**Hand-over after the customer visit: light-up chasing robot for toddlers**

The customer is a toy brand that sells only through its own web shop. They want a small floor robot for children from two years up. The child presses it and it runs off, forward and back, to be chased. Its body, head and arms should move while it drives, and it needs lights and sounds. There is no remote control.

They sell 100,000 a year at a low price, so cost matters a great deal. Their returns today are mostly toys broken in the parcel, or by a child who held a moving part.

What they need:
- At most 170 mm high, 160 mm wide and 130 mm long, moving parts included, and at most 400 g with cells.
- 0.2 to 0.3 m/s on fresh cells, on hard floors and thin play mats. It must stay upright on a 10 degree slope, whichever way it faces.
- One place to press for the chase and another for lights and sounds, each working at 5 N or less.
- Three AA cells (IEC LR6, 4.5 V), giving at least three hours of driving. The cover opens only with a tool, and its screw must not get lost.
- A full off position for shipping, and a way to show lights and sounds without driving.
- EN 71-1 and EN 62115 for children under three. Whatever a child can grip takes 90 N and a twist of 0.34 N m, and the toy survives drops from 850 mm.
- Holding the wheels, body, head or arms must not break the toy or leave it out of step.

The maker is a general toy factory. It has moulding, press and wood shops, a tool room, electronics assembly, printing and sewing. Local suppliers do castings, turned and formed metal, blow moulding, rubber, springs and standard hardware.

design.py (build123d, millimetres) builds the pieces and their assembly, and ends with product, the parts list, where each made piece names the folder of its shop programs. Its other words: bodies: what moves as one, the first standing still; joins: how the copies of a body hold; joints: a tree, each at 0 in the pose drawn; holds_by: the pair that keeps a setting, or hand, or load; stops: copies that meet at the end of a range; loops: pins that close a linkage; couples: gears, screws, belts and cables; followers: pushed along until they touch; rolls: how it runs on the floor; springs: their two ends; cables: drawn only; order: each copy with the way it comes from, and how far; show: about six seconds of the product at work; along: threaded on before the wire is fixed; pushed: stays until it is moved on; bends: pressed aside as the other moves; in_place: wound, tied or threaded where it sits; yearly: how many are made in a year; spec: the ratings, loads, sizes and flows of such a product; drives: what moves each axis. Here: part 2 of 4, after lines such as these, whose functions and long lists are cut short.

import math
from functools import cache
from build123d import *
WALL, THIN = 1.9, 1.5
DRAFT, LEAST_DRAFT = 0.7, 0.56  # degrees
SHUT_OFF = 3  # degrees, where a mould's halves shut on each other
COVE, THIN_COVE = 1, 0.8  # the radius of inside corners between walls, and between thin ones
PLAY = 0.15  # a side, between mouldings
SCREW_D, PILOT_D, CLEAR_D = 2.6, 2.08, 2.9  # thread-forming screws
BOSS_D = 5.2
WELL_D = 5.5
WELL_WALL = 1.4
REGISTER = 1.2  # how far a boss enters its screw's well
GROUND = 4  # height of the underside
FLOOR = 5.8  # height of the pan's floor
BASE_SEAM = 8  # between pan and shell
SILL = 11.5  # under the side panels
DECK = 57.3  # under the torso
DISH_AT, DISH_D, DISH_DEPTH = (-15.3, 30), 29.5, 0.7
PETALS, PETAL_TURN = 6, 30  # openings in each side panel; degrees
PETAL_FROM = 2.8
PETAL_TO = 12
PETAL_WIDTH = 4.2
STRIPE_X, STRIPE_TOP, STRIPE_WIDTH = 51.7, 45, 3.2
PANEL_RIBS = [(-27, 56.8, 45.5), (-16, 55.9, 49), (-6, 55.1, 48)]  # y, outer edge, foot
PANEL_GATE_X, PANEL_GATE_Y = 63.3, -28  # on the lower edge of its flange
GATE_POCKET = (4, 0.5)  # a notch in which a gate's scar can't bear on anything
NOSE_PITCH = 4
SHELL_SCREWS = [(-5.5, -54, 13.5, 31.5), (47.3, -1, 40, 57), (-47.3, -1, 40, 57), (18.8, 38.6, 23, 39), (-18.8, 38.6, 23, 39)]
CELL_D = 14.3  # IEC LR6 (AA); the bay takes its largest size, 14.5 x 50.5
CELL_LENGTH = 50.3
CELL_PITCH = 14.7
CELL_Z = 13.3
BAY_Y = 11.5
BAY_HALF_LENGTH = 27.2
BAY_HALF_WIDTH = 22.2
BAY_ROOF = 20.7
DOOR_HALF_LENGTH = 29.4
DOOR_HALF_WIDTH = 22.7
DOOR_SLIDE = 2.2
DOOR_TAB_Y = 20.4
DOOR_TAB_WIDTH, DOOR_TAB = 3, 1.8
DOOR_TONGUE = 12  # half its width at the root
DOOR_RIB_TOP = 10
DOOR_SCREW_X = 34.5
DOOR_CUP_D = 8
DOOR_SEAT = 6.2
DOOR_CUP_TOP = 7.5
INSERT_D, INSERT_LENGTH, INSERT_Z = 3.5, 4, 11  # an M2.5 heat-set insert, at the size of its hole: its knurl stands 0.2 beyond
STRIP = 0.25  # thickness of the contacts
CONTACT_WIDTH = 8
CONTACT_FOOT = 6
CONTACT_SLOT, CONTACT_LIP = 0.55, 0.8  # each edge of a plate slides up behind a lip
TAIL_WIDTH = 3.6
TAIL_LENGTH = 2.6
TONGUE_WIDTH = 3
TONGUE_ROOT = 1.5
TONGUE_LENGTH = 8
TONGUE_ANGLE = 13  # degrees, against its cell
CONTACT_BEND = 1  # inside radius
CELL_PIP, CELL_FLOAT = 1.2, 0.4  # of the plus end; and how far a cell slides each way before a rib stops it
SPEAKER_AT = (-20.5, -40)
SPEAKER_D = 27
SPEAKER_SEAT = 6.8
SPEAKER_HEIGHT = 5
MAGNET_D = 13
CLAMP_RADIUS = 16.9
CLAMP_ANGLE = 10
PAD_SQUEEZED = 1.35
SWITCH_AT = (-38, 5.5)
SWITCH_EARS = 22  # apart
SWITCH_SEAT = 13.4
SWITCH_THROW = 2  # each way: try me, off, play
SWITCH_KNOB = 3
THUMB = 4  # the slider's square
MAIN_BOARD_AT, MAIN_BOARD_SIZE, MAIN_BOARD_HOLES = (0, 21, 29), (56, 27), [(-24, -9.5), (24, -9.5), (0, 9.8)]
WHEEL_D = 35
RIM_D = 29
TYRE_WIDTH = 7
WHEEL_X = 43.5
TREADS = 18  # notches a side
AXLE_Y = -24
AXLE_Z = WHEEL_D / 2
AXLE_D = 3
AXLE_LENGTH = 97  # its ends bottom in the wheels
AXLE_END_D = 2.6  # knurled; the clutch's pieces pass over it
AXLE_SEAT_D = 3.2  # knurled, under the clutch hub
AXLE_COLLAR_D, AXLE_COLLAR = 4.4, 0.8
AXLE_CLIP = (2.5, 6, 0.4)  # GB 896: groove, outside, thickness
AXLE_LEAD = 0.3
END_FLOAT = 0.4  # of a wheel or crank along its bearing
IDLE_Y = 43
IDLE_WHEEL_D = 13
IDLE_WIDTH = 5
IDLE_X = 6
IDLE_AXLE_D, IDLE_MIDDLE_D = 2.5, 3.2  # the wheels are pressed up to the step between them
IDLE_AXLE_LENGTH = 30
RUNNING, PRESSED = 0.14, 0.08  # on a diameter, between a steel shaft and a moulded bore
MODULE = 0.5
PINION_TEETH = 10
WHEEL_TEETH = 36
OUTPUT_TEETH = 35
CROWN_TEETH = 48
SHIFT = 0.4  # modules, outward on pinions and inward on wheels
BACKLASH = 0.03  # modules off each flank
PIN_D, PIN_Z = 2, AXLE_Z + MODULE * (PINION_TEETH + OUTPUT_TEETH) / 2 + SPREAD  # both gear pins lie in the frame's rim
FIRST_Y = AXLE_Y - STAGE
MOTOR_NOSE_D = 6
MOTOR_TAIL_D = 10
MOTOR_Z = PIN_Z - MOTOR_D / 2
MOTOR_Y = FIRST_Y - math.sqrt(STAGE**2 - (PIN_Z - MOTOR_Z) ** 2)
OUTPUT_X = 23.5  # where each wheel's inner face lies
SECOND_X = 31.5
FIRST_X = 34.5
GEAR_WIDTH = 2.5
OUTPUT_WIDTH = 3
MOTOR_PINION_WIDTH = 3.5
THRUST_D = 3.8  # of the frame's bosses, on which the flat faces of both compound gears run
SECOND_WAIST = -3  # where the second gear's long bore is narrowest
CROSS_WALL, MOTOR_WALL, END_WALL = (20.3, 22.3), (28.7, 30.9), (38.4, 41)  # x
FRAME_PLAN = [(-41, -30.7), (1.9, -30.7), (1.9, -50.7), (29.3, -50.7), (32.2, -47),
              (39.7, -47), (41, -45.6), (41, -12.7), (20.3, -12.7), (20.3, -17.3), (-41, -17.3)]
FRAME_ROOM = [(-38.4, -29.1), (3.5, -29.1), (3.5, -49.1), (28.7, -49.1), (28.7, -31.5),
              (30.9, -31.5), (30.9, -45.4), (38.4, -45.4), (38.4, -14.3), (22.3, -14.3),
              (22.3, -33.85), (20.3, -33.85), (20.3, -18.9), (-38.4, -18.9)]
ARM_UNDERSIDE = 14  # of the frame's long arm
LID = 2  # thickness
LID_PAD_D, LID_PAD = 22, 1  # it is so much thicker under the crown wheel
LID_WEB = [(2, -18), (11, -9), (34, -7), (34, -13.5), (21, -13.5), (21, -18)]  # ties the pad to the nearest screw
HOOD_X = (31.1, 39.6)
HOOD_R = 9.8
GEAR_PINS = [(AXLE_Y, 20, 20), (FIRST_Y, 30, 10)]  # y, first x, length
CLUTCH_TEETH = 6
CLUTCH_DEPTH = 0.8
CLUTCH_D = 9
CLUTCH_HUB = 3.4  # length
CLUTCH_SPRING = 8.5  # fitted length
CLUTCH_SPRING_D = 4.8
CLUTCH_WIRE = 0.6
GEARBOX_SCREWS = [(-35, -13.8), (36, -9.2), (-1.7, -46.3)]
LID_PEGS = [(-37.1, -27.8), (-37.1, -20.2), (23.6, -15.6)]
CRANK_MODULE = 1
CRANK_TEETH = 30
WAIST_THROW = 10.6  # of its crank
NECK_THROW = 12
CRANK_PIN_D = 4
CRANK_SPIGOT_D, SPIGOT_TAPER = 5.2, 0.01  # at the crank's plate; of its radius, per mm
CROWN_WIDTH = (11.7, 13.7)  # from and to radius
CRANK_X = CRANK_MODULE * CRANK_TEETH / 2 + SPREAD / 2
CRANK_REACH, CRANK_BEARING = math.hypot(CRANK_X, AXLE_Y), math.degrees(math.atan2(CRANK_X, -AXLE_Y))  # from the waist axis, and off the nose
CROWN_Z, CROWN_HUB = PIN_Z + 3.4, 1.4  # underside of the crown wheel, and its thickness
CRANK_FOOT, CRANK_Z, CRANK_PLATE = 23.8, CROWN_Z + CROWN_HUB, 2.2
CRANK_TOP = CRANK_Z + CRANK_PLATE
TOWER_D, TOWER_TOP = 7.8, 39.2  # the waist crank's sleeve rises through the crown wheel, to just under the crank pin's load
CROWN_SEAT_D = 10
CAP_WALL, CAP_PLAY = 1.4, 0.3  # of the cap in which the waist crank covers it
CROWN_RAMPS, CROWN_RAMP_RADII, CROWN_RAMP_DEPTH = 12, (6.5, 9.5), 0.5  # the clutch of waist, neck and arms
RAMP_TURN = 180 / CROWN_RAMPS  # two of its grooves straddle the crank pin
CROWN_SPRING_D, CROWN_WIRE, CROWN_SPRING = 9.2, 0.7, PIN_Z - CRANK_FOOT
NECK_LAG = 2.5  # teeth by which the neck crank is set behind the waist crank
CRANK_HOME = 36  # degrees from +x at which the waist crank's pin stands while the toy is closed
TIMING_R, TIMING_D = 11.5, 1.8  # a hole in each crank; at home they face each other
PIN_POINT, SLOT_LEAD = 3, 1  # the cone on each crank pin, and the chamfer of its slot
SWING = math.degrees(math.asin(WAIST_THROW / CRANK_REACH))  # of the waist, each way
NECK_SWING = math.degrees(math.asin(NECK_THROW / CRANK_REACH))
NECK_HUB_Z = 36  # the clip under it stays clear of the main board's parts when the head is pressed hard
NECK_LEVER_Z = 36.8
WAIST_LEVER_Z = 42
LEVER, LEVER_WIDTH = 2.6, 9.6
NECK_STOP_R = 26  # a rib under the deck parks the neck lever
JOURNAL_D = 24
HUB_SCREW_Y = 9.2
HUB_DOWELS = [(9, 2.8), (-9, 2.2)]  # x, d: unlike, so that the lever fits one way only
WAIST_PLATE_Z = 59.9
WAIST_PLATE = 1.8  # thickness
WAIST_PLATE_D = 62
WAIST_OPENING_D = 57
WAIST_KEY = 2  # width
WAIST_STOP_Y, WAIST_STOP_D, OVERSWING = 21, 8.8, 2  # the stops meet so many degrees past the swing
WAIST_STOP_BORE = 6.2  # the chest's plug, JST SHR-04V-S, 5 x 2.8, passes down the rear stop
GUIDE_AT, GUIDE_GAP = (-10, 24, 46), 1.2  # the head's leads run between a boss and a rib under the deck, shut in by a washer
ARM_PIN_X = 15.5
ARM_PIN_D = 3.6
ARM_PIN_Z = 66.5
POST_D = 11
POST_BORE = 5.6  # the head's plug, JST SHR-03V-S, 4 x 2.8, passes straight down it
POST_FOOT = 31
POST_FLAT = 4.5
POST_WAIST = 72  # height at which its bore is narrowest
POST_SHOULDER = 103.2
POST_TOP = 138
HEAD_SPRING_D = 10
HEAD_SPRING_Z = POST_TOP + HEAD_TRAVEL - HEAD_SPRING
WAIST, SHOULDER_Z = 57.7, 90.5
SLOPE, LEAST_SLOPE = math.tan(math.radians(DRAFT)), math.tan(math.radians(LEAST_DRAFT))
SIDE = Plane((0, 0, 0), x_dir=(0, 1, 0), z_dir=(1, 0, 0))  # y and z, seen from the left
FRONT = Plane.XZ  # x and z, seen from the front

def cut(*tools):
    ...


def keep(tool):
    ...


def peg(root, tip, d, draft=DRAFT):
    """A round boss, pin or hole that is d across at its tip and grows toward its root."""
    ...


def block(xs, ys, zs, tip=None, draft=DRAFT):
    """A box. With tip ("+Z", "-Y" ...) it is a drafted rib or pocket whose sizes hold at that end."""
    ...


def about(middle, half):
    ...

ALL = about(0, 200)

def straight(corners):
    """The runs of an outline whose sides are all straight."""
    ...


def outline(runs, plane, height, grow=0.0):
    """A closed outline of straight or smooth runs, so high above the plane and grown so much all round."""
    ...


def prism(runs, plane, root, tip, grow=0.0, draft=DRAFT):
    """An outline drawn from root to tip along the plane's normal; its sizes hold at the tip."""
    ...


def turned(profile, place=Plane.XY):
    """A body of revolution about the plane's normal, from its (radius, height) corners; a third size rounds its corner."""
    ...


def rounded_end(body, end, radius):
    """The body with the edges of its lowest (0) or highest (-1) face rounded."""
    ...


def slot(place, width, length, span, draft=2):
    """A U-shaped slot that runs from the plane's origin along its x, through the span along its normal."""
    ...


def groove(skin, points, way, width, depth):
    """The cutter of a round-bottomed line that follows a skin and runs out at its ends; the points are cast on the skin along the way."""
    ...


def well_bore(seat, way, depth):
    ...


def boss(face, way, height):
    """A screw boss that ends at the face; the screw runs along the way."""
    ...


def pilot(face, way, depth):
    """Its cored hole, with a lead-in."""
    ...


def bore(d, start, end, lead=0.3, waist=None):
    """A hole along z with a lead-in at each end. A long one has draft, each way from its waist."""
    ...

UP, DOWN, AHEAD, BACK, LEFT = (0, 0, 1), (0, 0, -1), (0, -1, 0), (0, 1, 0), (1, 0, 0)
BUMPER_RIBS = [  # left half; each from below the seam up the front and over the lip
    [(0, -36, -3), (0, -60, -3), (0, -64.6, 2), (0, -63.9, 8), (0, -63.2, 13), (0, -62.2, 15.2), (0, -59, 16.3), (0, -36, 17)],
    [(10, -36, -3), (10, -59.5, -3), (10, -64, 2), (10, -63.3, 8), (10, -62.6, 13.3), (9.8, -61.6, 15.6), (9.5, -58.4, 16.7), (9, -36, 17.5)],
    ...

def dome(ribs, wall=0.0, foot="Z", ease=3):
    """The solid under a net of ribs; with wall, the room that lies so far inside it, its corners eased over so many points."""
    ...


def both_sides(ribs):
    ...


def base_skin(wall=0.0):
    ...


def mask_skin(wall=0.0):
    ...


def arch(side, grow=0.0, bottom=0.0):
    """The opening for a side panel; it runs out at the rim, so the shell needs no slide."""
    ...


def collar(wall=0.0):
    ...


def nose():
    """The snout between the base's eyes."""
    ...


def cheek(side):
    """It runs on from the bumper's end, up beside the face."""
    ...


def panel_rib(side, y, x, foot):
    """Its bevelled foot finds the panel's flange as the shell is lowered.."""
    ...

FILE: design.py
def make_base_shell():
    skin, snout = base_skin(), nose()
    with BuildPart() as room:
        add(base_skin(WALL))
        add(rounded_end(collar(WALL), -1, COVE))
        fillet(room.edges(Select.NEW), 2 * COVE)
        add(mask_skin(WALL + 0.6) & block(about(0, 32.5), ALL, (BASE_SEAM + 1.6, 60), "+Z", 2))
        add(mask_skin(THIN) & hub(2 * (CRANK_REACH + WAIST_THROW) + LEVER_WIDTH + 2, BASE_SEAM + 30, DECK - WALL - 1)
            & block((-3, 14), (-60, -30), (BASE_SEAM + 31, DECK), "+Z", 2))  # the brow is thinner over the waist lever's tip
        add([peg((0, s * WAIST_STOP_Y, DECK - WALL - 1), (0, s * WAIST_STOP_Y, WAIST_PLATE_Z + 0.2), WAIST_STOP_BORE) for s in (1, -1)])
        cut(peg((0, 0, DECK), (0, 0, WAIST_LEVER_Z + LEVER + 0.3), JOURNAL_D + 3.8))  # waist bearing sleeve
        fillet(room.edges(Select.NEW), COVE)
        cut(*(boss((x, y, seat + THIN), UP, 26) for x, y, seat, _ in SHELL_SCREWS))
        cut(Rot(0, 0, -90 - CRANK_BEARING - NECK_SWING - OVERSWING) * block(about(NECK_STOP_R, 0.6),
            (-LEVER_WIDTH / 2, -LEVER_WIDTH / 2 - 6), (NECK_LEVER_Z + 0.6, DECK), "-Z", LEAST_DRAFT))  # parks the neck lever
        fence = Vector(GUIDE_AT) + (-BOSS_D / 2 - GUIDE_GAP - 0.2, 0, 0)
        cut(boss(GUIDE_AT, UP, 12), block((fence.X, fence.X - 1.2), about(fence.Y, 2), (fence.Z + 0.1, DECK), "-Z", LEAST_DRAFT))
        for x, y, seat, _ in SHELL_SCREWS[:1] + SHELL_SCREWS[3:]:  # webs tie the bosses to the leaning wall
            cut(Pos(x, y) * Rot(0, 0, math.degrees(math.atan2(y, x))) * block((0, 20),
                about(0, BOSS_D / 2 - 0.4), (seat + THIN + REGISTER + 0.3, 60), "-Z"))
        cut(*(block(about(s * (IDLE_AXLE_LENGTH / 2 - 2.2), 0.55), (IDLE_Y - 2, 60),
                    (IDLE_WHEEL_D / 2 + IDLE_AXLE_D / 2 + 0.35, 50), "-Z", LEAST_DRAFT) for s in (1, -1)))  # these ribs cap the idle axle
    with BuildPart() as shell:
        add(skin)
        keep(block(ALL, ALL, (BASE_SEAM, 99)))
        add(dome(both_sides(BUMPER_RIBS), foot="Y") & block(ALL, ALL, (BASE_SEAM, 99)))
        add(mask_skin())
        add(collar())
        fillet(shell.edges(Select.NEW), COVE)
        add(snout - [groove(snout, [(x, -70, z) for z in (16.2, 17.2, 19, 21, 23.5, 24.8, 26)], BACK, 1, 0.3) for x in (-NOSE_PITCH, 0, NOSE_PITCH)])
        add([cheek(1), cheek(-1)])
        r, top = WAIST_STOP_D / 2, WAIST_PLATE_Z + WAIST_PLATE
        stop = [(0, DECK - 1), (r + 0.04, DECK - 1), (r - 0.02, top - 0.5), (r - 0.5, top), (0, top)]
        add([turned(stop, Plane((0, s * WAIST_STOP_Y, 0))) for s in (1, -1)])  # these stop a hand that twists the torso
        for s in (1, -1):
            cut(groove(skin, [(s * STRIPE_X, -70, z) for z in (1, 4, 7, 13, 20, 27, 34, 40, STRIPE_TOP - 2, STRIPE_TOP + 2)],
                       BACK, STRIPE_WIDTH, 0.7))
            # louvres on the fender
            cut(*(groove(skin, [(s * (53 + k * 1.1), y + k * 1.2, 70) for k in range(5)], DOWN, 1.4, 0.4) for y in (-3.5, 0)))
        cut(room.part)
        cut(arch(1), arch(-1))
        # ribs behind the top of each panel's flange
        add([base_skin(WALL / 2) & panel_rib(s, *rib) for rib in PANEL_RIBS for s in (1, -1)])
        pin = [(0, DECK - 1), (ARM_PIN_D / 2 + 0.05, DECK - 1), (ARM_PIN_D / 2 - 0.08, ARM_PIN_Z + 1.4), (0.4, ARM_PIN_Z + 4), (0, ARM_PIN_Z + 4)]
        add([turned(pin, Plane((s * ARM_PIN_X, 0, 0))) for s in (1, -1)])  # these swing the arms
        cut(peg((0, 0, DECK + 1), (0, 0, WAIST_LEVER_Z), JOURNAL_D + 2 * PLAY, LEAST_DRAFT))
        cut(Pos(0, WAIST_STOP_Y) * bore(WAIST_STOP_BORE - 0.1, DECK - WALL - 1, top))
        cut(*(pilot((x, y, seat + THIN), UP, end - seat - THIN) for x, y, seat, end in SHELL_SCREWS), pilot(GUIDE_AT, UP, 8))
    return shell.part


def petal(angle):
    tip, r = PETAL_TO - PETAL_WIDTH / 2, PETAL_WIDTH / 2
    runs = [[(PETAL_FROM + 0.5, -0.8), (tip - 0.5, -r)],
            [(tip - 0.5, -r), (tip + r * 0.65, -r * 0.75), (PETAL_TO, 0), (tip + r * 0.65, r * 0.75), (tip - 0.5, r)],
            [(tip - 0.5, r), (PETAL_FROM + 0.5, 0.8)], [(PETAL_FROM + 0.5, 0.8), (PETAL_FROM, 0), (PETAL_FROM + 0.5, -0.8)]]
    return Pos(0, *DISH_AT) * Rot(angle, 0, 0) * prism(runs, SIDE, 68, 55, -0.25, draft=2)


@cache
def make_left_panel():
    with BuildPart() as panel:
        add(base_skin() & arch(1, -0.5, SILL + 0.1))
        add(base_skin(WALL + 0.2) & arch(1, 1.6, BASE_SEAM + 0.1))  # flange behind the shell and the sill
        cut(base_skin(WALL + 1.6))
        cut(base_skin(WALL + 0.45) & arch(1, -2.8, SILL + 2.2))
        cut(peg((70, *DISH_AT), (55, *DISH_AT), DISH_D - 8, 30) - Pos(-DISH_DEPTH, 0, 0) * base_skin())
        cut(*(petal(PETAL_TURN + 360 / PETALS * k) for k in range(PETALS)))
    return panel.part


def make_right_panel():
    return mirror(make_left_panel(), Plane.YZ)


CELL_YS = [BAY_Y + k * CELL_PITCH for k in (-1, 0, 1)]
CELL_WAYS = (1, -1, 1)  # where each plus end points
CONTACTS = [(1, CELL_YS[0]), (-1, CELL_YS[2])]  # end of the bay, y: plus and minus
BRIDGES = [(-1, BAY_Y - CELL_PITCH / 2), (1, BAY_Y + CELL_PITCH / 2)]
SWITCH_SCREWS = [(SWITCH_AT[0], SWITCH_AT[1] + s * SWITCH_EARS / 2) for s in (1, -1)]
CLAMP_SCREWS = [tuple(Vector(SPEAKER_AT) + Vector(s * CLAMP_RADIUS, 0).rotate(Axis.Z, CLAMP_ANGLE))[:2] for s in (1, -1)]
MAIN_BOARD_SCREWS = [(MAIN_BOARD_AT[0] + x, MAIN_BOARD_AT[1] + y) for x, y in MAIN_BOARD_HOLES]
GRILLE = [tuple(Vector(SPEAKER_AT) + Vector(r, 0).rotate(Axis.Z, 360 / count * k))[:2]
          for r, count in ((0, 1), (4.5, 6), (9, 12)) for k in range(count)]
BAY_TOP, CLAMP_Z, EAR_Z = BAY_ROOF + THIN, SPEAKER_SEAT + SPEAKER_HEIGHT + PAD_SQUEEZED, PIN_Z - THIN


def base_plug(wall, level, steps):
    """A section of the base's skin, set at several heights and grown so much at each."""
    rim = section(base_skin(wall), Plane.XY.offset(level), mode=Mode.PRIVATE).faces()[0].outer_wire()
    points = [tuple(rim @ (k / 90))[:2] for k in range(90)]
    return Solid.make_loft([outline([points + points[:1]], Plane.XY, z, grow) for z, grow in steps], ruled=True)


def stadium(start, end, d, zs, draft=DRAFT):
    """A round-ended pad or pocket along x at the middle of the bay, whose sizes hold at the second height."""
    r = d / 2
    corners = [(start, BAY_Y - r), (end, BAY_Y - r), (end, BAY_Y + r), (start, BAY_Y + r)]
    nose_ = [(end + r * math.sin(a), BAY_Y - r * math.cos(a)) for a in (math.pi * k / 8 for k in range(1, 8))]
    return prism([corners[:2], [corners[1], *nose_, corners[2]], corners[2:], [corners[3], corners[0]]], Plane.XY, *zs, draft=draft)


def tongue(zs, slide=0.0, grow=0.0):
    """The door's end tapers to its screw; grown, the room in which it slides."""
    root, tip, half = DOOR_HALF_LENGTH + slide, DOOR_SCREW_X + DOOR_CUP_D / 2 + 0.8 + slide, DOOR_CUP_D / 2 - 0.5
    side = [(DOOR_HALF_LENGTH - 0.5, DOOR_TONGUE), (root, DOOR_TONGUE), (tip, half)]
    return prism(straight([*((x, BAY_Y + y) for x, y in side), *((x, BAY_Y - y) for x, y in side[::-1])]), Plane.XY, *zs, grow, draft=0)


def contact_guides(end, y, half):
    """A rib beside each edge of a contact plate, with a lip in front of it. The ribs also keep a dropped toy's cells from crushing the contact."""
    guides, zs, lip = [], (BAY_ROOF + 0.5, FLOOR + 2.7), BAY_HALF_LENGTH - CONTACT_SLOT
    for side in (1, -1):
        edge = y + side * half
        way = CELL_WAYS[round((edge - CELL_YS[0]) / CELL_PITCH)]
        face = CELL_LENGTH / 2 + CELL_FLOAT - (CELL_PIP if way == end else 0)
        guides += [block((end * face, end * (BAY_HALF_LENGTH + 0.7)), (edge + side * 0.3, edge + side * 1.5), zs, "-Z", LEAST_DRAFT),
                   block((end * (lip - 0.9), end * lip), (edge - side * CONTACT_LIP, edge + side * 1), zs, "-Z", LEAST_DRAFT)]
    return guides


def bay(foot, wall=0.0):
    """The room for the cells, with round corners; with wall, the box round it."""
    box = block(about(0, BAY_HALF_LENGTH + wall), about(BAY_Y, BAY_HALF_WIDTH + wall), (foot, BAY_ROOF + wall), "+Z", LEAST_DRAFT)
    return box.fillet(THIN_COVE + wall, box.edges() - box.edges().group_by(Axis.Z)[0])


def rooted(x, y, top, d):
    """A boss or well that stands on the floor with a round root, and is d across at its top."""
    root = d / 2 + (top - FLOOR) * SLOPE
    hem = root + THIN_COVE + 0.1
    return turned([(0, FLOOR - 0.5), (hem, FLOOR - 0.5), (hem, FLOOR), (root, FLOOR, THIN_COVE), (d / 2, top), (0, top)], Plane((x, y, 0)))


def pan_half():
    """The left half of the floor with its rim, sill and lip."""
    rim_room = rounded_end(base_plug(WALL + 1.6, BASE_SEAM, [(FLOOR, -0.1), (SILL + 1, 0.05)]), 0, COVE)
    sill_room = base_plug(WALL, SILL, [(BASE_SEAM - 1, 0.08), (SILL + 1, 0.2)])
    bevel = base_plug(0, BASE_SEAM - 1, [(GROUND, -3), (BASE_SEAM - 0.3, 0.8)])
    rib_room = base_skin(WALL + 1.75) + base_plug(WALL + 1.6, BASE_SEAM, [(GROUND, 0.6), (BASE_SEAM - 0.2, 0.6)])
    left = (0, 99)
    with BuildPart() as half:
        add(base_skin() & ((bevel + block(ALL, ALL, (BASE_SEAM - 0.4, SILL))) & block(left, ALL, ALL)))
        cut(block(ALL, ALL, (BASE_SEAM, 20)) - (arch(1, -0.5) - sill_room))
        # lip inside the shell
        add((base_skin(WALL + 0.25) & block(left, (-70, IDLE_Y - 4), (BASE_SEAM - 1, BASE_SEAM + 1.8))) - arch(1, 2.4))
        cut(rim_room)
        # a pocket under the panel's gate
        cut(sill_room & block(about(PANEL_GATE_X, 3), about(PANEL_GATE_Y, GATE_POCKET[0] / 2), about(BASE_SEAM, GATE_POCKET[1])))
        # ribs behind the panel's flange
        add([rib_room & block((x, 70), about(y, 0.6), (FLOOR - 0.2, top), "+Z") for x, y, top in ((58, -33, 20), (55, -14, 13), (37, 21, SILL))])
    return half.part


def pan_openings():
    """All that is cut from the floor pan: battery bay, door seat, screw holes, grille, and the slots for switch and wheels."""
    door = about(BAY_Y, DOOR_HALF_WIDTH + PLAY)
    with BuildPart() as room:
        add(bay(GROUND))
        add([block((-DOOR_HALF_LENGTH - PLAY, DOOR_HALF_LENGTH + DOOR_SLIDE + PLAY), door, (GROUND - 1, FLOOR)), tongue((GROUND - 1, FLOOR), DOOR_SLIDE, PLAY)])
        add(stadium(BAY_HALF_LENGTH + THIN + 0.7, DOOR_SCREW_X + DOOR_SLIDE, DOOR_CUP_D + 2 * PLAY, (GROUND - 1, DOOR_CUP_TOP)))
        add([block((-DOOR_HALF_LENGTH - DOOR_SLIDE - 0.2, -BAY_HALF_LENGTH + 1),
                   about(BAY_Y + s * DOOR_TAB_Y, DOOR_TAB_WIDTH / 2 + PLAY), (FLOOR, FLOOR + DOOR_TAB + 0.25)) for s in (1, -1)])
        add([block((s * (BAY_HALF_LENGTH - STRIP - CONTACT_BEND - 0.05), s * BAY_HALF_LENGTH),
                   about(y, TAIL_WIDTH / 2 + 0.1), (BAY_ROOF - 1, BAY_TOP + 1)) for s, y in CONTACTS + BRIDGES])
        for places, width in ((CONTACTS, CONTACT_WIDTH), (BRIDGES, CONTACT_WIDTH + CELL_PITCH)):
            cut(*(guide for end, y in places for guide in contact_guides(end, y, width / 2)))
        # the loosened screw slides here with the door
        add(stadium(DOOR_SCREW_X - CLEAR_D / 2, DOOR_SCREW_X + DOOR_SLIDE, CLEAR_D, (GROUND, INSERT_Z)))
        add(peg((DOOR_SCREW_X, BAY_Y, INSERT_Z + INSERT_LENGTH + 1), (DOOR_SCREW_X, BAY_Y, INSERT_Z - 0.1), INSERT_D - 0.1, LEAST_DRAFT))
        add([well_bore((x, y, seat), UP, seat - GROUND + 1) for x, y, seat, _ in SHELL_SCREWS])
        for places, top, depth in ((GEARBOX_SCREWS, EAR_Z, 8), (SWITCH_SCREWS, SWITCH_SEAT, 7.2),
                                   (CLAMP_SCREWS, CLAMP_Z, 6.5), (MAIN_BOARD_SCREWS, MAIN_BOARD_AT[2], 7)):
            add([pilot((x, y, top), DOWN, depth) for x, y in places])
        add([peg((x, y, GROUND - 1), (x, y, EAR_Z - 9.2), 2.8) for x, y in GEARBOX_SCREWS])
        add([peg((x, y, GROUND - 1), (x, y, FLOOR + 0.5), 2, 0) for x, y in GRILLE])
        add(block(about(SWITCH_AT[0], THUMB / 2 + PLAY), about(SWITCH_AT[1], THUMB / 2 + SWITCH_THROW + 0.3), (GROUND - 1, FLOOR + 0.5)))
        for s in (1, -1):
            add(block((s * (WHEEL_X - 1.6), s * (WHEEL_X + TYRE_WIDTH + 0.7)), about(AXLE_Y, 14), (GROUND - 1, FLOOR + 0.5)))
            add(block((s * (IDLE_X - 0.6), s * (IDLE_X + IDLE_WIDTH + 0.25)), about(IDLE_Y, IDLE_WHEEL_D / 2 + 0.4), (SILL, GROUND - 1), "-Z"))
        add(block(about(0, IDLE_X), about(IDLE_Y, IDLE_MIDDLE_D / 2 + 0.4), (GROUND - 1, FLOOR + 0.5)))
        add(slot(Plane((0, IDLE_Y, IDLE_WHEEL_D / 2), x_dir=UP, z_dir=LEFT), IDLE_AXLE_D + RUNNING, 3, about(0, IDLE_AXLE_LENGTH / 2 + 0.25)))
    return room.part


def make_floor_pan():
    half, openings = pan_half(), pan_openings()
    with BuildPart() as pan:
        # battery bay
        add(bay(FLOOR - 1, THIN))
        add(block((-DOOR_HALF_LENGTH - 1.5, DOOR_HALF_LENGTH + DOOR_SLIDE + 1.5),
                  about(BAY_Y, DOOR_HALF_WIDTH + 1.4), (FLOOR, FLOOR + THIN), "+Z"))
        add(tongue((FLOOR - 1, FLOOR + THIN), DOOR_SLIDE, THIN))
        add(stadium(BAY_HALF_LENGTH + 0.5, DOOR_SCREW_X + DOOR_SLIDE, DOOR_CUP_D + 3, (FLOOR - 1, DOOR_CUP_TOP + THIN)))
        add(stadium(DOOR_SCREW_X, DOOR_SCREW_X + DOOR_SLIDE, CLEAR_D + 2.8, (DOOR_CUP_TOP, INSERT_Z + 1.3)))
        add(peg((DOOR_SCREW_X, BAY_Y, DOOR_CUP_TOP), (DOOR_SCREW_X, BAY_Y, INSERT_Z + INSERT_LENGTH), 7.4))
        # wells and bosses
        add([rooted(x, y, seat + THIN + REGISTER, WELL_D + 2 * WELL_WALL) for x, y, seat, _ in SHELL_SCREWS])
        add(block(about(SHELL_SCREWS[0][0], 3), (SHELL_SCREWS[0][1], -59.4), (FLOOR - 1, BASE_SEAM + 1.5), "+Z"))
        for places, top in ((GEARBOX_SCREWS, EAR_Z), (SWITCH_SCREWS, SWITCH_SEAT), (CLAMP_SCREWS, CLAMP_Z)):
            add([rooted(x, y, top, BOSS_D) for x, y in places])
        add([boss((x, y, MAIN_BOARD_AT[2]), DOWN, MAIN_BOARD_AT[2] - BAY_TOP + 1) for x, y in MAIN_BOARD_SCREWS])
        # speaker seat, axle fingers, idle axle seats
        r = SPEAKER_D / 2 + 0.1
        add(turned([(r - 1.4, FLOOR - 1), (r + 1.2, FLOOR - 1), (r + 1.2, SPEAKER_SEAT + 1.6), (r + 0.3, SPEAKER_SEAT + 1.6),
                    (r, SPEAKER_SEAT + 1.2), (r, SPEAKER_SEAT), (r - 1.4, SPEAKER_SEAT)], Plane((*SPEAKER_AT, 0))))
        add([block(about(s * sum(END_WALL) / 2, 1), about(AXLE_Y, AXLE_D / 2 - 0.05), (FLOOR - 1, AXLE_Z - (AXLE_D + RUNNING) / 2), "+Z", 1)
             for s in (1, -1)])
        add([block((s * (IDLE_X + IDLE_WIDTH + 0.2), s * (IDLE_AXLE_LENGTH / 2 + 1.3)), about(IDLE_Y, 2.7), (FLOOR - 1, BASE_SEAM), "+Z")
             for s in (1, -1)])
        add(half + half.mirror(Plane.YZ))
        cut(openings)
    return pan.part


def make_battery_door(hole_d=2.5):
    """It goes in a little to the left, and slides its two tabs over the floor."""
    with BuildPart() as door:
        add(block(about(0, DOOR_HALF_LENGTH), about(BAY_Y, DOOR_HALF_WIDTH), (GROUND, FLOOR)))
        add(stadium(DOOR_HALF_LENGTH + 0.1, DOOR_SCREW_X, DOOR_CUP_D, (GROUND, DOOR_CUP_TOP)))
        add(tongue((GROUND, FLOOR)))
        for s in (1, -1):
            tip = -DOOR_HALF_LENGTH - DOOR_SLIDE + 0.3
            tab = [(tip, FLOOR + 0.4), (tip + 0.7, FLOOR + 0.05), (-DOOR_HALF_LENGTH, FLOOR + 0.05), (-DOOR_HALF_LENGTH, FLOOR - 0.5),
                   (-BAY_HALF_LENGTH + 1.6, FLOOR - 0.5), (-BAY_HALF_LENGTH + 0.8, FLOOR + 1.3),
                   (-BAY_HALF_LENGTH - 0.8, FLOOR + DOOR_TAB), (tip, FLOOR + DOOR_TAB)]
            add(prism(straight(tab), FRONT, *about(-BAY_Y - s * DOOR_TAB_Y, DOOR_TAB_WIDTH / 2), draft=0))
        # the cells lie on these ribs
        add([block(about(s * 14, 0.6), about(BAY_Y, BAY_HALF_WIDTH - 4), (FLOOR - 1, CELL_Z - CELL_D / 2 - 0.05)) for s in (1, -1)])
        # and these, between the cells, keep it from bowing out of its tabs in a fall
        add([block((-BAY_HALF_LENGTH + 1, BAY_HALF_LENGTH - DOOR_SLIDE - 1), about(y, 0.6), (FLOOR - 1, DOOR_RIB_TOP), "+Z") for _, y in BRIDGES])
        cut(peg((DOOR_SCREW_X, BAY_Y, GROUND - 1), (DOOR_SCREW_X, BAY_Y, DOOR_SEAT), WELL_D))
        # tapped M2.5: the screw's thread passes through, and is then captive
        cut(peg((DOOR_SCREW_X, BAY_Y, GROUND), (DOOR_SCREW_X, BAY_Y, INSERT_Z), hole_d, 0))
        cut(*(block(about(x, 0.6), about(BAY_Y, 8), (GROUND - 1, GROUND + 0.4)) for x in (18, 20.5, 23)))  # thumb grip
    return door.part


CONTACT_HEIGHT, TAIL_RISE = BAY_ROOF - THIN_COVE - CONTACT_FOOT, BAY_TOP - CONTACT_FOOT - CONTACT_BEND
TAIL_TOP = TAIL_RISE + math.pi / 2 * (CONTACT_BEND + STRIP / 2) + TAIL_LENGTH  # before it is folded

def fold(root, angle, length, width, x=0.0):
    """A strip that leaves the contact's plate at the root and is bent up by the angle."""
    hinge = Axis((0, root, STRIP + CONTACT_BEND), LEFT)
    cut_ = Face(Wire.make_polygon([(x + s * width / 2, root, z) for s, z in ((-1, 0), (1, 0), (1, STRIP), (-1, STRIP))]))
    return Solid.revolve(cut_, angle, hinge).fuse(Solid.extrude(cut_, (0, length, 0)).rotate(hinge, angle))


def contact(tongues, folded=True):
    """A plate with a sprung tongue for each cell, and a tail that is folded over the bay's roof."""
    with BuildPart() as piece:
        with BuildSketch():
            with Locations((0, CONTACT_HEIGHT / 2)):
                RectangleRounded(CONTACT_WIDTH + 2 * max(tongues), CONTACT_HEIGHT, 0.8)
            Rectangle(TAIL_WIDTH, TAIL_RISE if folded else TAIL_TOP, align=(Align.CENTER, Align.MIN))
            with Locations(*((x, TONGUE_ROOT) for x in tongues)):
                Rectangle(TONGUE_WIDTH + 1.2, TONGUE_LENGTH + 0.8, align=(Align.CENTER, Align.MIN), mode=Mode.SUBTRACT)
        extrude(amount=STRIP)
        add([fold(TONGUE_ROOT, TONGUE_ANGLE, TONGUE_LENGTH, TONGUE_WIDTH, x) for x in tongues])
        if folded:
            add(fold(TAIL_RISE, 90, TAIL_LENGTH, TAIL_WIDTH))
    return piece.part


def make_cell_contact(folded=True):
    return contact([0], folded)


def make_cell_bridge(folded=True):
    return contact([-CELL_PITCH / 2, CELL_PITCH / 2], folded)


def make_speaker_clamp():
    with BuildPart() as clamp:
        with BuildSketch():
            SlotCenterToCenter(2 * CLAMP_RADIUS, 6)
            Circle(MAGNET_D / 2 + 1.4)
            with GridLocations(2 * CLAMP_RADIUS, 0, 2, 1):
                Circle(CLEAR_D / 2, mode=Mode.SUBTRACT)
        extrude(amount=THIN)
        r, rim = MAGNET_D / 2 + PLAY, -PAD_SQUEEZED - 1
        add(turned([(r, 0.5), (r, rim + 0.3), (r + 0.3, rim), (r + 1.2, rim), (r + 1.2, 0.5)]))  # this rim locates the magnet
    return clamp.part


def make_slider():
    """Its thumb piece stands through the floor; its socket takes the switch's knob."""
    with BuildPart() as slider:
        with BuildSketch():
            RectangleRounded(7, 12, 1)
        extrude(amount=1.2)
        add(block(about(0, THUMB / 2), about(0, THUMB / 2), (0, GROUND - FLOOR - 1)))
        add(block(about(0, 2.7), about(0, 2.7), (1, SWITCH_SEAT - FLOOR - 0.15), "+Z"))
        cut(block(*[about(0, SWITCH_KNOB / 2 + 0.05)] * 2, (0.5, SWITCH_SEAT), "-Z"))
    return slider.part


# ---------------------------------------------------------------- gearbox and wheels
PRESSURE_ANGLE = math.radians(20)


def half_tooth(teeth, module, shift, r):
    """Half the angle of an involute tooth at a radius."""
    pitch_r = module * teeth / 2
    angle = math.acos(min(1, pitch_r * math.cos(PRESSURE_ANGLE) / r))
    thickness = module * (math.pi / 2 + 2 * shift * math.tan(PRESSURE_ANGLE) - 2 * BACKLASH)
    return thickness / (2 * pitch_r) + math.tan(PRESSURE_ANGLE) - PRESSURE_ANGLE - math.tan(angle) + angle


def gear(teeth, start, end, module=MODULE, shift=0.0):
    """An involute wheel along z, with a tooth on +x. A pinion's tips are shortened to keep a land, and its wheel's are longer by as much."""
    pitch_r = module * teeth / 2
    root, tip = pitch_r - module * (1.25 - shift), pitch_r + module * (shift + 1 - 0.15 * shift / SHIFT)
    foot = max(root, pitch_r * math.cos(PRESSURE_ANGLE))
    radii = [foot, (foot * 1.2 + tip * 0.8) / 2, tip]

    def at(k, side, r):
        return Vector(r, 0, start).rotate(Axis.Z, 360 * k / teeth + side * math.degrees(half_tooth(teeth, module, shift, r)))

    edges = []
    for k in range(teeth):
        edges += [Edge.make_three_point_arc(*(at(k, side, r) for r in radii)) for side in (-1, 1)]
        edges.append(Edge.make_line(at(k, -1, tip), at(k, 1, tip)))
        gap = [at(k, 1, foot), *([at(k, 1, root), at(k + 1, -1, root)] if root < foot else []), at(k + 1, -1, foot)]
        edges += [Edge.make_line(a, b) for a, b in zip(gap, gap[1:])]
    return Solid.extrude(Face(Wire(edges)), (0, 0, end - start))


def hub(d, start, end):
    return peg((0, 0, start), (0, 0, end), d)


def make_motor_pinion():
    with BuildPart() as pinion:
        add(gear(PINION_TEETH, 0, MOTOR_PINION_WIDTH, shift=SHIFT))
        cut(bore(PIN_D - 0.05, 0, MOTOR_PINION_WIDTH, 0.2))  # pressed on until the shaft's end is flush
    return pinion.part


def compound_gear(wheel_x, pinion_x, start, waist=None):
    """A wheel and its pinion, with a hub that reaches the inner wall; z = 0 is the wheel's inner face.
    Its flat outer face runs on a boss of the frame, so that the gate's scar on it passes 1.4 or more from the wall."""
    with BuildPart() as piece:
        add(gear(WHEEL_TEETH, 0, GEAR_WIDTH, shift=-SHIFT))
        add(gear(PINION_TEETH, pinion_x - wheel_x, 0, shift=SHIFT))
        add(hub(3.95, pinion_x - wheel_x + 0.5, start - wheel_x))
        cut(bore(PIN_D + RUNNING, start - wheel_x, GEAR_WIDTH, 0.1, waist))
    return piece.part


def make_first_gear():
    return compound_gear(FIRST_X, SECOND_X - 0.2, MOTOR_WALL[1] + PLAY)


def make_second_gear():
    """Its long pinion drives the output gear below it and the crown wheel above it."""
    with BuildPart() as piece:
        add(compound_gear(SECOND_X, OUTPUT_X + 0.3, CROSS_WALL[1] + PLAY, SECOND_WAIST))
        add(hub(6.4, 0.5, CRANK_X + CROWN_WIDTH[1] + 0.5 - SECOND_X) - hub(3, -5, 1))
    return piece.part


def ramps(count, radii, face, depth, grow=0.0):
    """Radial teeth with flanks at 45 degrees; grown."""
    top, low = 0.25 + grow, depth + 0.75 + grow
    section_ = [(-low, face - 0.5), (low, face - 0.5), (top, face + depth), (-top, face + depth)]
    tooth = prism(straight(section_), SIDE, radii[0] - 6 * grow, radii[1] + 20 * grow, draft=0)
    return [Rot(0, 0, 360 / count * k) * tooth for k in range(count)]


def clutch_teeth(face, grow=0.0):
    """The wheels' clutch slips at about 45 mN m."""
    return ramps(CLUTCH_TEETH, (2.9, CLUTCH_D / 2), face, CLUTCH_DEPTH, grow)


def make_output_gear():
    """Loose on the axle: the spring holds its face teeth in the clutch hub."""
    with BuildPart() as piece:
        add(gear(OUTPUT_TEETH, 0, OUTPUT_WIDTH, shift=-SHIFT))
        add(hub(5.6, 1, -1.5))
        add(clutch_teeth(OUTPUT_WIDTH))
        cut(bore(AXLE_D + RUNNING, -1.5, OUTPUT_WIDTH, 0.2))
    return piece.part


def make_clutch_hub():
    """It slides along the axle, and is pressed on its raised seat up to the collar."""
    with BuildPart() as piece:
        Cylinder(CLUTCH_D / 2, 2.4, align=(Align.CENTER, Align.CENTER, Align.MIN))
        add(hub(6, 1, CLUTCH_HUB))
        cut(*clutch_teeth(0, 0.02))
        cut(bore(AXLE_SEAT_D - PRESSED, 0, CLUTCH_HUB, 0.2))
    return piece.part


def coil(outer, wire, length):
    with BuildPart() as spring:
        with BuildSketch():
            Circle(outer / 2)
            Circle(outer / 2 - wire, mode=Mode.SUBTRACT)
        extrude(amount=length)
    return spring.part


def make_clutch_spring():
    return coil(CLUTCH_SPRING_D, CLUTCH_WIRE, CLUTCH_SPRING)


def dowel(d, length, lead):
    with BuildPart() as pin:
        Cylinder(d / 2, length, align=(Align.CENTER, Align.CENTER, Align.MIN))
        chamfer(pin.edges().filter_by(GeomType.CIRCLE), lead)
    return pin.part


WHEEL_HUB = END_WALL[1] + END_FLOAT - WHEEL_X
HUB_X, SPRING_X = OUTPUT_X + OUTPUT_WIDTH, OUTPUT_X - 1.5 - CLUTCH_SPRING
AXLE_GROOVE = (SPRING_X - AXLE_CLIP[2] - 0.04, SPRING_X)


def drive_axle_profile(grooved=True):
    """Radius, and x from its middle."""
    end, r, tip, seat, collar_x = AXLE_LENGTH / 2, AXLE_D / 2, AXLE_END_D / 2, AXLE_SEAT_D / 2, HUB_X + CLUTCH_HUB
    nose_ = [(r, END_WALL[1] + 0.1), (tip, END_WALL[1] + END_FLOAT + 0.1), (tip, end - AXLE_LEAD), (tip - AXLE_LEAD, end), (0, end)]
    groove_ = [(r, AXLE_GROOVE[0]), *((AXLE_CLIP[0] / 2, x) for x in AXLE_GROOVE), (r, AXLE_GROOVE[1])]
    return [*((u, -x) for u, x in nose_[::-1]), *(groove_ if grooved else []), (r, HUB_X + 0.4), (seat, HUB_X + 0.7), (seat, collar_x),
            (AXLE_COLLAR_D / 2, collar_x), (AXLE_COLLAR_D / 2, collar_x + AXLE_COLLAR), (r, collar_x + AXLE_COLLAR), *nose_]


def idle_axle_profile():
    end, r = IDLE_AXLE_LENGTH / 2, IDLE_AXLE_D / 2
    half = [(IDLE_MIDDLE_D / 2, IDLE_X), (r, IDLE_X), (r, end - AXLE_LEAD), (r - AXLE_LEAD, end), (0, end)]
    return [*((u, -x) for u, x in half[::-1]), *half]


def make_drive_axle():
    """Knurled under both wheels and the clutch hub. Its collar and the clip in its groove set the clutch spring's length."""
    with BuildPart() as axle:
        add(turned(drive_axle_profile()))
    return axle.part


def make_idle_axle():
    """Knurled under both wheels."""
    with BuildPart() as axle:
        add(turned(idle_axle_profile()))
    return axle.part


def make_wheel():
    r, lean = RIM_D / 2, TYRE_WIDTH * SLOPE
    with BuildPart() as wheel:
        add(turned([(0, WHEEL_HUB), (3.1, WHEEL_HUB), (3.25, TYRE_WIDTH - 1.8, COVE),
                    (r - 1.6, TYRE_WIDTH - 1.8, COVE), (r - 1.5, -1.1), (r + 1.1, -1.1), (r + 1.1, 0), (r + lean, 0),
                    (r, TYRE_WIDTH - 0.5), (r - 0.5, TYRE_WIDTH), (0, TYRE_WIDTH)]))
        add([Rot(0, 0, 60 * k) * block((2.8, r - 1), about(0, 0.5), (1, TYRE_WIDTH - 1), "-Z") for k in range(6)])
        hole, floor = (AXLE_END_D - PRESSED) / 2, AXLE_LENGTH / 2 - WHEEL_X
        cut(turned([(0, WHEEL_HUB - 0.2), (hole + 0.5, WHEEL_HUB - 0.2), (hole, WHEEL_HUB + 0.3), (hole, floor), (0, floor)]))
    return wheel.part


def make_tyre():
    """Drawn a little smaller than the rim that it is stretched on."""
    r, tread = RIM_D / 2 - 0.35, WHEEL_D / 2
    with BuildPart() as tyre:
        add(turned([(r + TYRE_WIDTH * SLOPE, 0), (tread - 0.7, 0), (tread - 0.08, 0.7), (tread, TYRE_WIDTH / 2),
                    (tread - 0.08, TYRE_WIDTH - 0.7), (tread - 0.7, TYRE_WIDTH), (r, TYRE_WIDTH)]))
        cut(*(Rot(0, 0, 180 / TREADS * k) * block((tread - 0.8, tread + 1), about(0, 0.9), about(k % 2 * TYRE_WIDTH, 2.6))
              for k in range(2 * TREADS)))
    return tyre.part


def make_idle_wheel():
    r, middle = IDLE_WHEEL_D / 2, IDLE_WIDTH / 2
    half = [(2.5, 0), (2.7, middle - 0.9), (r - 1.8, middle - 0.9), (r - 1.6, 0), (r - 0.7, 0), (r - 0.1, 0.7)]
    with BuildPart() as wheel:
        add(turned([(0, 0), *half, (r, middle), *((x, IDLE_WIDTH - z) for x, z in half[::-1]), (0, IDLE_WIDTH)]))
        cut(bore(IDLE_AXLE_D - PRESSED, 0, IDLE_WIDTH, 0.15))
    return wheel.part


def ears(z, thickness):
    """The tabs by which frame and lid are screwed to the pan, each reaching back into its wall."""
    reaches = ((0, -4.2), (0, -4.2), (4.3, 0))
    tabs = [Pos(x + u / 2, y + v / 2, z) * Rot(0, 0, 90 if v else 0) * Solid.make_box(abs(u + v), 6, thickness, Plane((-abs(u + v) / 2, -3, 0)))
            for (x, y), (u, v) in zip(GEARBOX_SCREWS, reaches)]
    return tabs + [peg((x, y, z), (x, y, z + thickness), 6, 0) for x, y in GEARBOX_SCREWS]


def pin_seats():
    return [peg((x - 0.1, y, PIN_Z), (x + length + 0.1, y, PIN_Z), PIN_D + 0.04, 0) for y, x, length in GEAR_PINS]


def gearbox_holes():
    return [peg((x, y, EAR_Z - 1), (x, y, PIN_Z + LID + 1), CLEAR_D, 0) for x, y in GEARBOX_SCREWS]


def frame_slots(grow=0.0):
    """The motor's two saddles, open above, and the axle's three arches, open below. A wedge of the mould forms each saddle."""
    motor, axle = Plane((0, MOTOR_Y, MOTOR_Z), x_dir=UP, z_dir=LEFT), Plane((0, AXLE_Y, AXLE_Z), x_dir=DOWN, z_dir=LEFT)
    saddles = [slot(motor, d + 0.1 + grow, 15, ALL, SHUT_OFF) & block(wall, ALL, (MOTOR_Z - d / 2 - 0.5, PIN_Z + 1), "-Z", SHUT_OFF)
               for d, wall in ((MOTOR_NOSE_D, MOTOR_WALL), (MOTOR_TAIL_D, (FRAME_PLAN[1][0], FRAME_ROOM[1][0])))]
    arches = [slot(axle, AXLE_D + RUNNING, 15, about(s * sum(END_WALL) / 2, 2))
              for s in (1, -1)] + [slot(axle, CLUTCH_SPRING_D + 2, 15, about(sum(CROSS_WALL) / 2, 1.5))]
    return saddles, arches


def make_gearbox_frame():
    """Walls without a floor: the pan closes them below, and its fingers close the axle's arches."""
    saddles, arches = frame_slots()
    with BuildPart() as frame:
        add(prism(straight(FRAME_PLAN), Plane.XY, PIN_Z, FLOOR + 0.05, -(PIN_Z - FLOOR) * LEAST_SLOPE, LEAST_DRAFT))
        add(ears(EAR_Z, THIN))
        cut(prism(straight(FRAME_ROOM), Plane.XY, GROUND, PIN_Z + 1, draft=LEAST_DRAFT))
        cut(block((-50, FRAME_PLAN[1][0] - 0.1), (FRAME_PLAN[1][1] - 1, 0), (GROUND, ARM_UNDERSIDE), "+Z", 3))  # clear of the speaker
        add([peg((END_WALL[0] + 0.5, y, PIN_Z), (x + GEAR_WIDTH + PLAY, y, PIN_Z), THRUST_D) & block(ALL, ALL, (0, PIN_Z))
             for x, y in ((FIRST_X, FIRST_Y), (SECOND_X, AXLE_Y))])
        cut(*saddles, *arches)
        cut(*pin_seats(), *gearbox_holes())
    return frame.part


def hood(r, xs):
    """The roof over the two large wheels, or the room under it."""
    roof = Solid.extrude(Face(Wire([
        Edge.make_three_point_arc((0, FIRST_Y + r * 0.02, r), (0, FIRST_Y - r * 0.7, r * 0.714), (0, FIRST_Y - r, 0.3)),
        Edge.make_line((0, FIRST_Y - r, 0.3), (0, FIRST_Y - r, -1)),
        Edge.make_line((0, FIRST_Y - r, -1), (0, AXLE_Y + r, -1)), Edge.make_line((0, AXLE_Y + r, -1), (0, AXLE_Y + r, 0.3)),
        Edge.make_three_point_arc((0, AXLE_Y + r, 0.3), (0, AXLE_Y + r * 0.7, r * 0.714), (0, AXLE_Y - r * 0.02, r)),
        Edge.make_line((0, AXLE_Y - r * 0.02, r), (0, FIRST_Y + r * 0.02, r))])), (50, 0, 0))
    return Pos(0, 0, PIN_Z) * roof & block(xs, ALL, (PIN_Z - 2, PIN_Z + r + 1), "+Z")


def hood_mouth(x):
    """All that lies outboard of the hood's open end, which leans out from x at the lid's underside."""
    return block((x, 99), ALL, (PIN_Z, 60), "-Z", -SHUT_OFF)


SLEEVES = {1: (CRANK_FOOT + END_FLOAT + CROWN_RAMP_DEPTH, TOWER_TOP), -1: (CRANK_FOOT + END_FLOAT, CRANK_Z)}  # foot and top of each crank's bearing
SLEEVE_PLAY = {1: RUNNING, -1: 0.23}  # on the diameter
SLEEVE_SEATS = {1: (CROWN_Z, CROWN_SEAT_D), -1: (CRANK_Z, CRANK_SPIGOT_D + 3.4)}  # height and diameter of the face that each wheel lies on
TOWER_ROOT_D = TOWER_D + 2 * (TOWER_TOP - CROWN_Z) * LEAST_SLOPE


def spigot_radius(z):
    return CRANK_SPIGOT_D / 2 + (z - CRANK_Z) * SPIGOT_TAPER


def make_gearbox_lid():
    """ABS, so that neither crank runs in its own material. Its sleeves are greased, and bear 0.15 MPa at 0.04 m/s.
    The long sleeve, the pad and the web keep the waist crank upright, and so the crown wheel in mesh, when the torso is held."""
    with BuildPart() as lid:
        add(prism(straight(FRAME_PLAN), Plane.XY, PIN_Z, PIN_Z + LID, draft=0))
        add(ears(PIN_Z, LID))
        add(hood(HOOD_R + 1.3, HOOD_X) & hood_mouth(HOOD_X[0]) & block(ALL, ALL, (PIN_Z + 1, 99)))
        add(prism(straight(LID_WEB), Plane.XY, PIN_Z, PIN_Z + LID, draft=0))
        add(peg((CRANK_X, AXLE_Y, PIN_Z + LID), (CRANK_X, AXLE_Y, PIN_Z + LID + LID_PAD), LID_PAD_D, 10))
        add(turned([(0, CROWN_Z - 1), (TOWER_ROOT_D / 2, CROWN_Z - 1), (TOWER_ROOT_D / 2, CROWN_Z), (TOWER_D / 2, TOWER_TOP - 0.3),
                    (TOWER_D / 2 - 0.3, TOWER_TOP), (0, TOWER_TOP)], Plane((CRANK_X, AXLE_Y, 0))))
        for s, (foot, top) in SLEEVES.items():
            add([peg((s * CRANK_X, AXLE_Y, PIN_Z + 1), (s * CRANK_X, AXLE_Y, z), d) for z, d in ((foot, CROWN_SPRING_D - 1.8), SLEEVE_SEATS[s])])
            cut(Pos(s * CRANK_X, AXLE_Y) * bore(2 * spigot_radius(foot + 0.6) + SLEEVE_PLAY[s], foot, top, 0.2, waist=foot + 0.6))
        cut(peg((TIMING_R - CRANK_X, AXLE_Y, PIN_Z - 1), (TIMING_R - CRANK_X, AXLE_Y, PIN_Z + LID + 1), TIMING_D, 0))  # a pin holds the cranks at home
        add([turned([(0, 1), (1.2, 1), (1.2, -1.4), (0.8, -1.9), (0, -1.9)], Plane((x, y, PIN_Z))) for x, y in LID_PEGS])
        cut(hood(HOOD_R, (MOTOR_WALL[1] + PLAY, END_WALL[0] - 0.1)))
        cut(block((CROSS_WALL[1], SECOND_X), about(AXLE_Y, 3.6), (PIN_Z - 1, CROWN_Z))
            - block((MOTOR_WALL[1] + 0.3, 99), ALL, (PIN_Z + LID, 99)))  # the second pinion reaches the crown wheel here
        cut(*pin_seats(), *gearbox_holes())
    return lid.part


# ---------------------------------------------------------------- cranks, levers and neck post
def crown_tooth():
    """At each radius its section is that of the rack which meshes with the second pinion there."""
    base_r, sections = MODULE * PINION_TEETH / 2 * math.cos(PRESSURE_ANGLE), []
    for r in CROWN_WIDTH:
        rolling_r = r * PINION_TEETH / CROWN_TEETH
        lean = math.tan(math.acos(base_r / rolling_r))
        half = rolling_r * (math.pi / PINION_TEETH - half_tooth(PINION_TEETH, MODULE, SHIFT, rolling_r)) - 0.06
        tip, root = [(min(half + (z - rolling_r) * lean, math.pi * r / CROWN_TEETH - 0.08), PIN_Z + z) for z in (2.3, CROWN_Z - PIN_Z + 0.02)]
        sections.append(Wire.make_polygon([(r, s * y, z) for s, (y, z) in ((-1, tip), (1, tip), (1, root), (-1, root))]))
    return Solid.make_loft(sections, ruled=True)


def make_crown_wheel():
    """It runs on the outside of the waist crank's sleeve. The spring draws the crank down on its ramps, which slip at about 55 mN m
    when torso or head is held, and so also holds it on its seat, in full mesh and without float."""
    r, land, tooth = CROWN_WIDTH[1] + 0.1, CROWN_RAMP_RADII[1] + 0.6, crown_tooth()
    with BuildPart() as piece:
        add(turned([(0, CROWN_Z), (r, CROWN_Z), (r, CRANK_Z - 0.25), (land + 0.7, CRANK_Z - 0.25), (land, CRANK_Z), (0, CRANK_Z)]))
        add([Rot(0, 0, 360 / CROWN_TEETH * k) * tooth for k in range(CROWN_TEETH)])
        add(ramps(CROWN_RAMPS, CROWN_RAMP_RADII, CRANK_Z, CROWN_RAMP_DEPTH))
        cut(bore(TOWER_ROOT_D + 0.2, CROWN_Z, CRANK_Z, 0.2))
    return piece.part


def make_crown_spring():
    return coil(CROWN_SPRING_D, CROWN_WIRE, CROWN_SPRING)


def crank(throw, lever_z, timing):
    """Its pointed pin finds the lever's slot as the body is lowered; its timing hole lies so many degrees from the pin."""
    r, shank = CRANK_PIN_D / 2, lever_z + LEVER + 0.2
    with BuildPart(mode=Mode.PRIVATE) as piece:
        add(gear(CRANK_TEETH, CRANK_Z, CRANK_TOP, CRANK_MODULE))
        add(turned([(0, CRANK_Z + 1), (CRANK_SPIGOT_D / 2, CRANK_Z + 1),
                    (CRANK_SPIGOT_D / 2, CRANK_Z), (spigot_radius(CRANK_FOOT), CRANK_FOOT), (0, CRANK_FOOT)]))
        add(turned([(0, CRANK_TOP - 1), (r + 0.03, CRANK_TOP - 1), (r - 0.07, shank), (0.45, shank + PIN_POINT), (0, shank + PIN_POINT)],
                   Plane((throw, 0, 0))))
        cut(pilot((0, 0, CRANK_FOOT), UP, CRANK_TOP - CRANK_FOOT - 1.5))
        cut(peg((throw, 0, CRANK_Z - 1), (throw, 0, CRANK_TOP - 1), 1.8))
        cut(Rot(0, 0, timing) * peg((TIMING_R, 0, CRANK_Z - 1), (TIMING_R, 0, CRANK_TOP + 1), TIMING_D, 0))
    return piece.part


def make_waist_crank():
    """Its spigot hangs from a cap, so that the sleeve guides it from its foot to above the plate."""
    r, roof = TOWER_ROOT_D / 2 + CAP_PLAY, TOWER_TOP + CAP_PLAY
    with BuildPart() as piece:
        add(crank(WAIST_THROW, WAIST_LEVER_Z, 180 - CRANK_HOME))
        add(rounded_end(hub(2 * (r + CAP_WALL), CRANK_TOP - 1, roof + CAP_WALL), -1, COVE))
        cut(turned([(spigot_radius(CRANK_Z), CRANK_Z), (r + (roof - CRANK_Z) * SLOPE, CRANK_Z), (r, roof), (spigot_radius(roof), roof)]))
        cut(peg((0, 0, roof + CAP_WALL + 1), (0, 0, CRANK_TOP), CRANK_SPIGOT_D - 2 * CAP_WALL))
        cut(*(Rot(0, 0, RAMP_TURN) * groove_ for groove_ in ramps(CROWN_RAMPS, CROWN_RAMP_RADII, CRANK_Z, CROWN_RAMP_DEPTH, 0.02)))
    return piece.part


def make_neck_crank():
    return crank(NECK_THROW, NECK_LEVER_Z, 180 + CRANK_HOME + NECK_LAG * 360 / CRANK_TEETH)


def fork(bearing, throw, z, hub_d):
    """A lever about the waist axis with a slot for a crank pin; it points so many degrees to the left of the nose."""
    place = Plane.XY.offset(z).rotated((0, 0, bearing - 90))
    with BuildPart(mode=Mode.PRIVATE) as lever:
        with BuildSketch(place):
            Circle(hub_d / 2)
            with Locations(((CRANK_REACH + throw) / 2, 0)):
                SlotCenterToCenter(CRANK_REACH + throw, LEVER_WIDTH)
            with Locations((CRANK_REACH, 0)):
                SlotCenterToCenter(2 * throw + 0.6, CRANK_PIN_D + 0.2, mode=Mode.SUBTRACT)
        extrude(amount=LEVER)
        chamfer(lever.faces().sort_by(Axis.Z)[0].inner_wires()[0].edges(), SLOT_LEAD)
    return lever.part


def make_waist_lever():
    """Its disc is wider than the bore of the base's sleeve, and so holds the torso down. Two dowels of the hub clock it."""
    with BuildPart() as lever:
        add(fork(CRANK_BEARING, WAIST_THROW, WAIST_LEVER_Z, JOURNAL_D + 3))
        cut(bore(POST_D + 0.6, WAIST_LEVER_Z, WAIST_LEVER_Z + LEVER))
        cut(*(peg((0, s * HUB_SCREW_Y, WAIST_LEVER_Z - 1), (0, s * HUB_SCREW_Y, DECK), CLEAR_D, 0) for s in (1, -1)))
        cut(*(Pos(x, 0) * bore(d + 0.08, WAIST_LEVER_Z, WAIST_LEVER_Z + LEVER) for x, d in HUB_DOWELS))
    return lever.part


def make_neck_lever():
    """Keyed on the post's two flats. It bears a hand that twists the head against the crank's dead centre."""
    top = WAIST_LEVER_Z - 0.2
    with BuildPart() as lever:
        add(fork(-CRANK_BEARING, NECK_THROW, NECK_LEVER_Z, POST_D + 6))
        add([hub(POST_D + 3.6, NECK_LEVER_Z + 1, NECK_HUB_Z), hub(POST_D + 2.2, NECK_LEVER_Z + 1, top)])
        cut(peg((0, 0, top + 1), (0, 0, NECK_HUB_Z - 1), POST_D + 0.04, LEAST_DRAFT)
            & block(about(0, POST_FLAT + 0.04), ALL, (NECK_HUB_Z - 1, top + 1), "-Z", LEAST_DRAFT))
    return lever.part


def pin_arc(radius, middle, swing, width):
    """Room in the waist plate for a pin or a stop on the deck, so many degrees each way."""
    with BuildPart(mode=Mode.PRIVATE) as room:
        with BuildSketch(Plane.XY.offset(WAIST_PLATE_Z - 1)):
            SlotArc(Edge.make_circle(radius, start_angle=middle - swing, end_angle=middle + swing), width)
        extrude(amount=WAIST_PLATE + 2)
    return room.part


def make_waist_hub():
    """Its journal turns in the base's sleeve, its plate is trapped in the torso, and the neck post runs in its middle."""
    foot, top, journal, post = WAIST_LEVER_Z + LEVER, WAIST_PLATE_Z + WAIST_PLATE, JOURNAL_D / 2, POST_D / 2 + 0.1
    lean, spigot = (DECK - foot) * LEAST_SLOPE, WAIST_OPENING_D / 2 - PLAY
    with BuildPart() as piece:
        add(turned([(post + 0.4, foot), (journal - 0.5, foot), (journal + 0.02, foot + 0.5),
                    (journal + lean, DECK), (journal + 1.3, DECK), (journal + 1.35, WAIST_PLATE_Z),
                    (spigot - 1.3, WAIST_PLATE_Z), (spigot - 1.25, WAIST + 0.5), (spigot - 0.05, WAIST + 0.5),
                    (spigot, WAIST_PLATE_Z), (WAIST_PLATE_D / 2, WAIST_PLATE_Z), (WAIST_PLATE_D / 2, top),
                    (post + 0.3, top), (post + 0.2, top - 0.5), (post, foot + 0.4)]))
        core = turned([(post + 1.6, foot + THIN), (journal - 1.6, foot + THIN), (journal - 1.35, top + 1), (post + 1.35, top + 1)])
        cut(core - [block(about(0, BOSS_D / 2 + 0.1), (s * post, s * journal), (foot, foot + 9), "+Z") for s in (1, -1)])
        # ribs under the four spokes
        add([Rot(0, 0, 45 + 90 * k) * block((journal + 1, spigot - 0.8), about(0, 1.5), (WAIST + 0.5, WAIST_PLATE_Z + 0.5), "-Z") for k in range(4)])
        add([turned([(0, foot + 1), (d / 2, foot + 1), (d / 2, foot - 1.8), (d / 2 - 0.4, foot - 2.2), (0, foot - 2.2)], Plane((x, 0, 0)))
             for x, d in HUB_DOWELS])
        cut(*(pin_arc(ARM_PIN_X, middle, SWING + OVERSWING + 1, ARM_PIN_D + 0.7) for middle in (0, 180)))
        cut(*(pin_arc(WAIST_STOP_Y, middle, SWING + OVERSWING - math.degrees(0.25 / WAIST_STOP_Y), WAIST_STOP_D + 0.5) for middle in (90, 270)))
        cut(block(about(0, WAIST_KEY / 2 + 0.1), (spigot + 0.3, 40), (WAIST_PLATE_Z - 1, top + 1)))
        cut(*(pilot((0, s * HUB_SCREW_Y, foot), UP, 7) for s in (1, -1)))
    return piece.part


def post_bores():
    """Cored from each end; the upper one ends in the spring's pocket."""
    r, pocket, lean = POST_BORE / 2, HEAD_SPRING_D / 2 + 0.15, LEAST_SLOPE
    lower = peg((0, 0, POST_FOOT - 20), (0, 0, POST_WAIST), POST_BORE, LEAST_DRAFT)
    upper = turned([(0, POST_WAIST), (r, POST_WAIST), (r + 33 * lean, POST_SHOULDER + 1.5), (r + 1.1, POST_SHOULDER + 3),
                    (r + 1.1 + 21 * lean, HEAD_SPRING_Z), (pocket, HEAD_SPRING_Z), (pocket + 31 * lean, POST_TOP + 20), (0, POST_TOP + 20)])
    return lower, upper
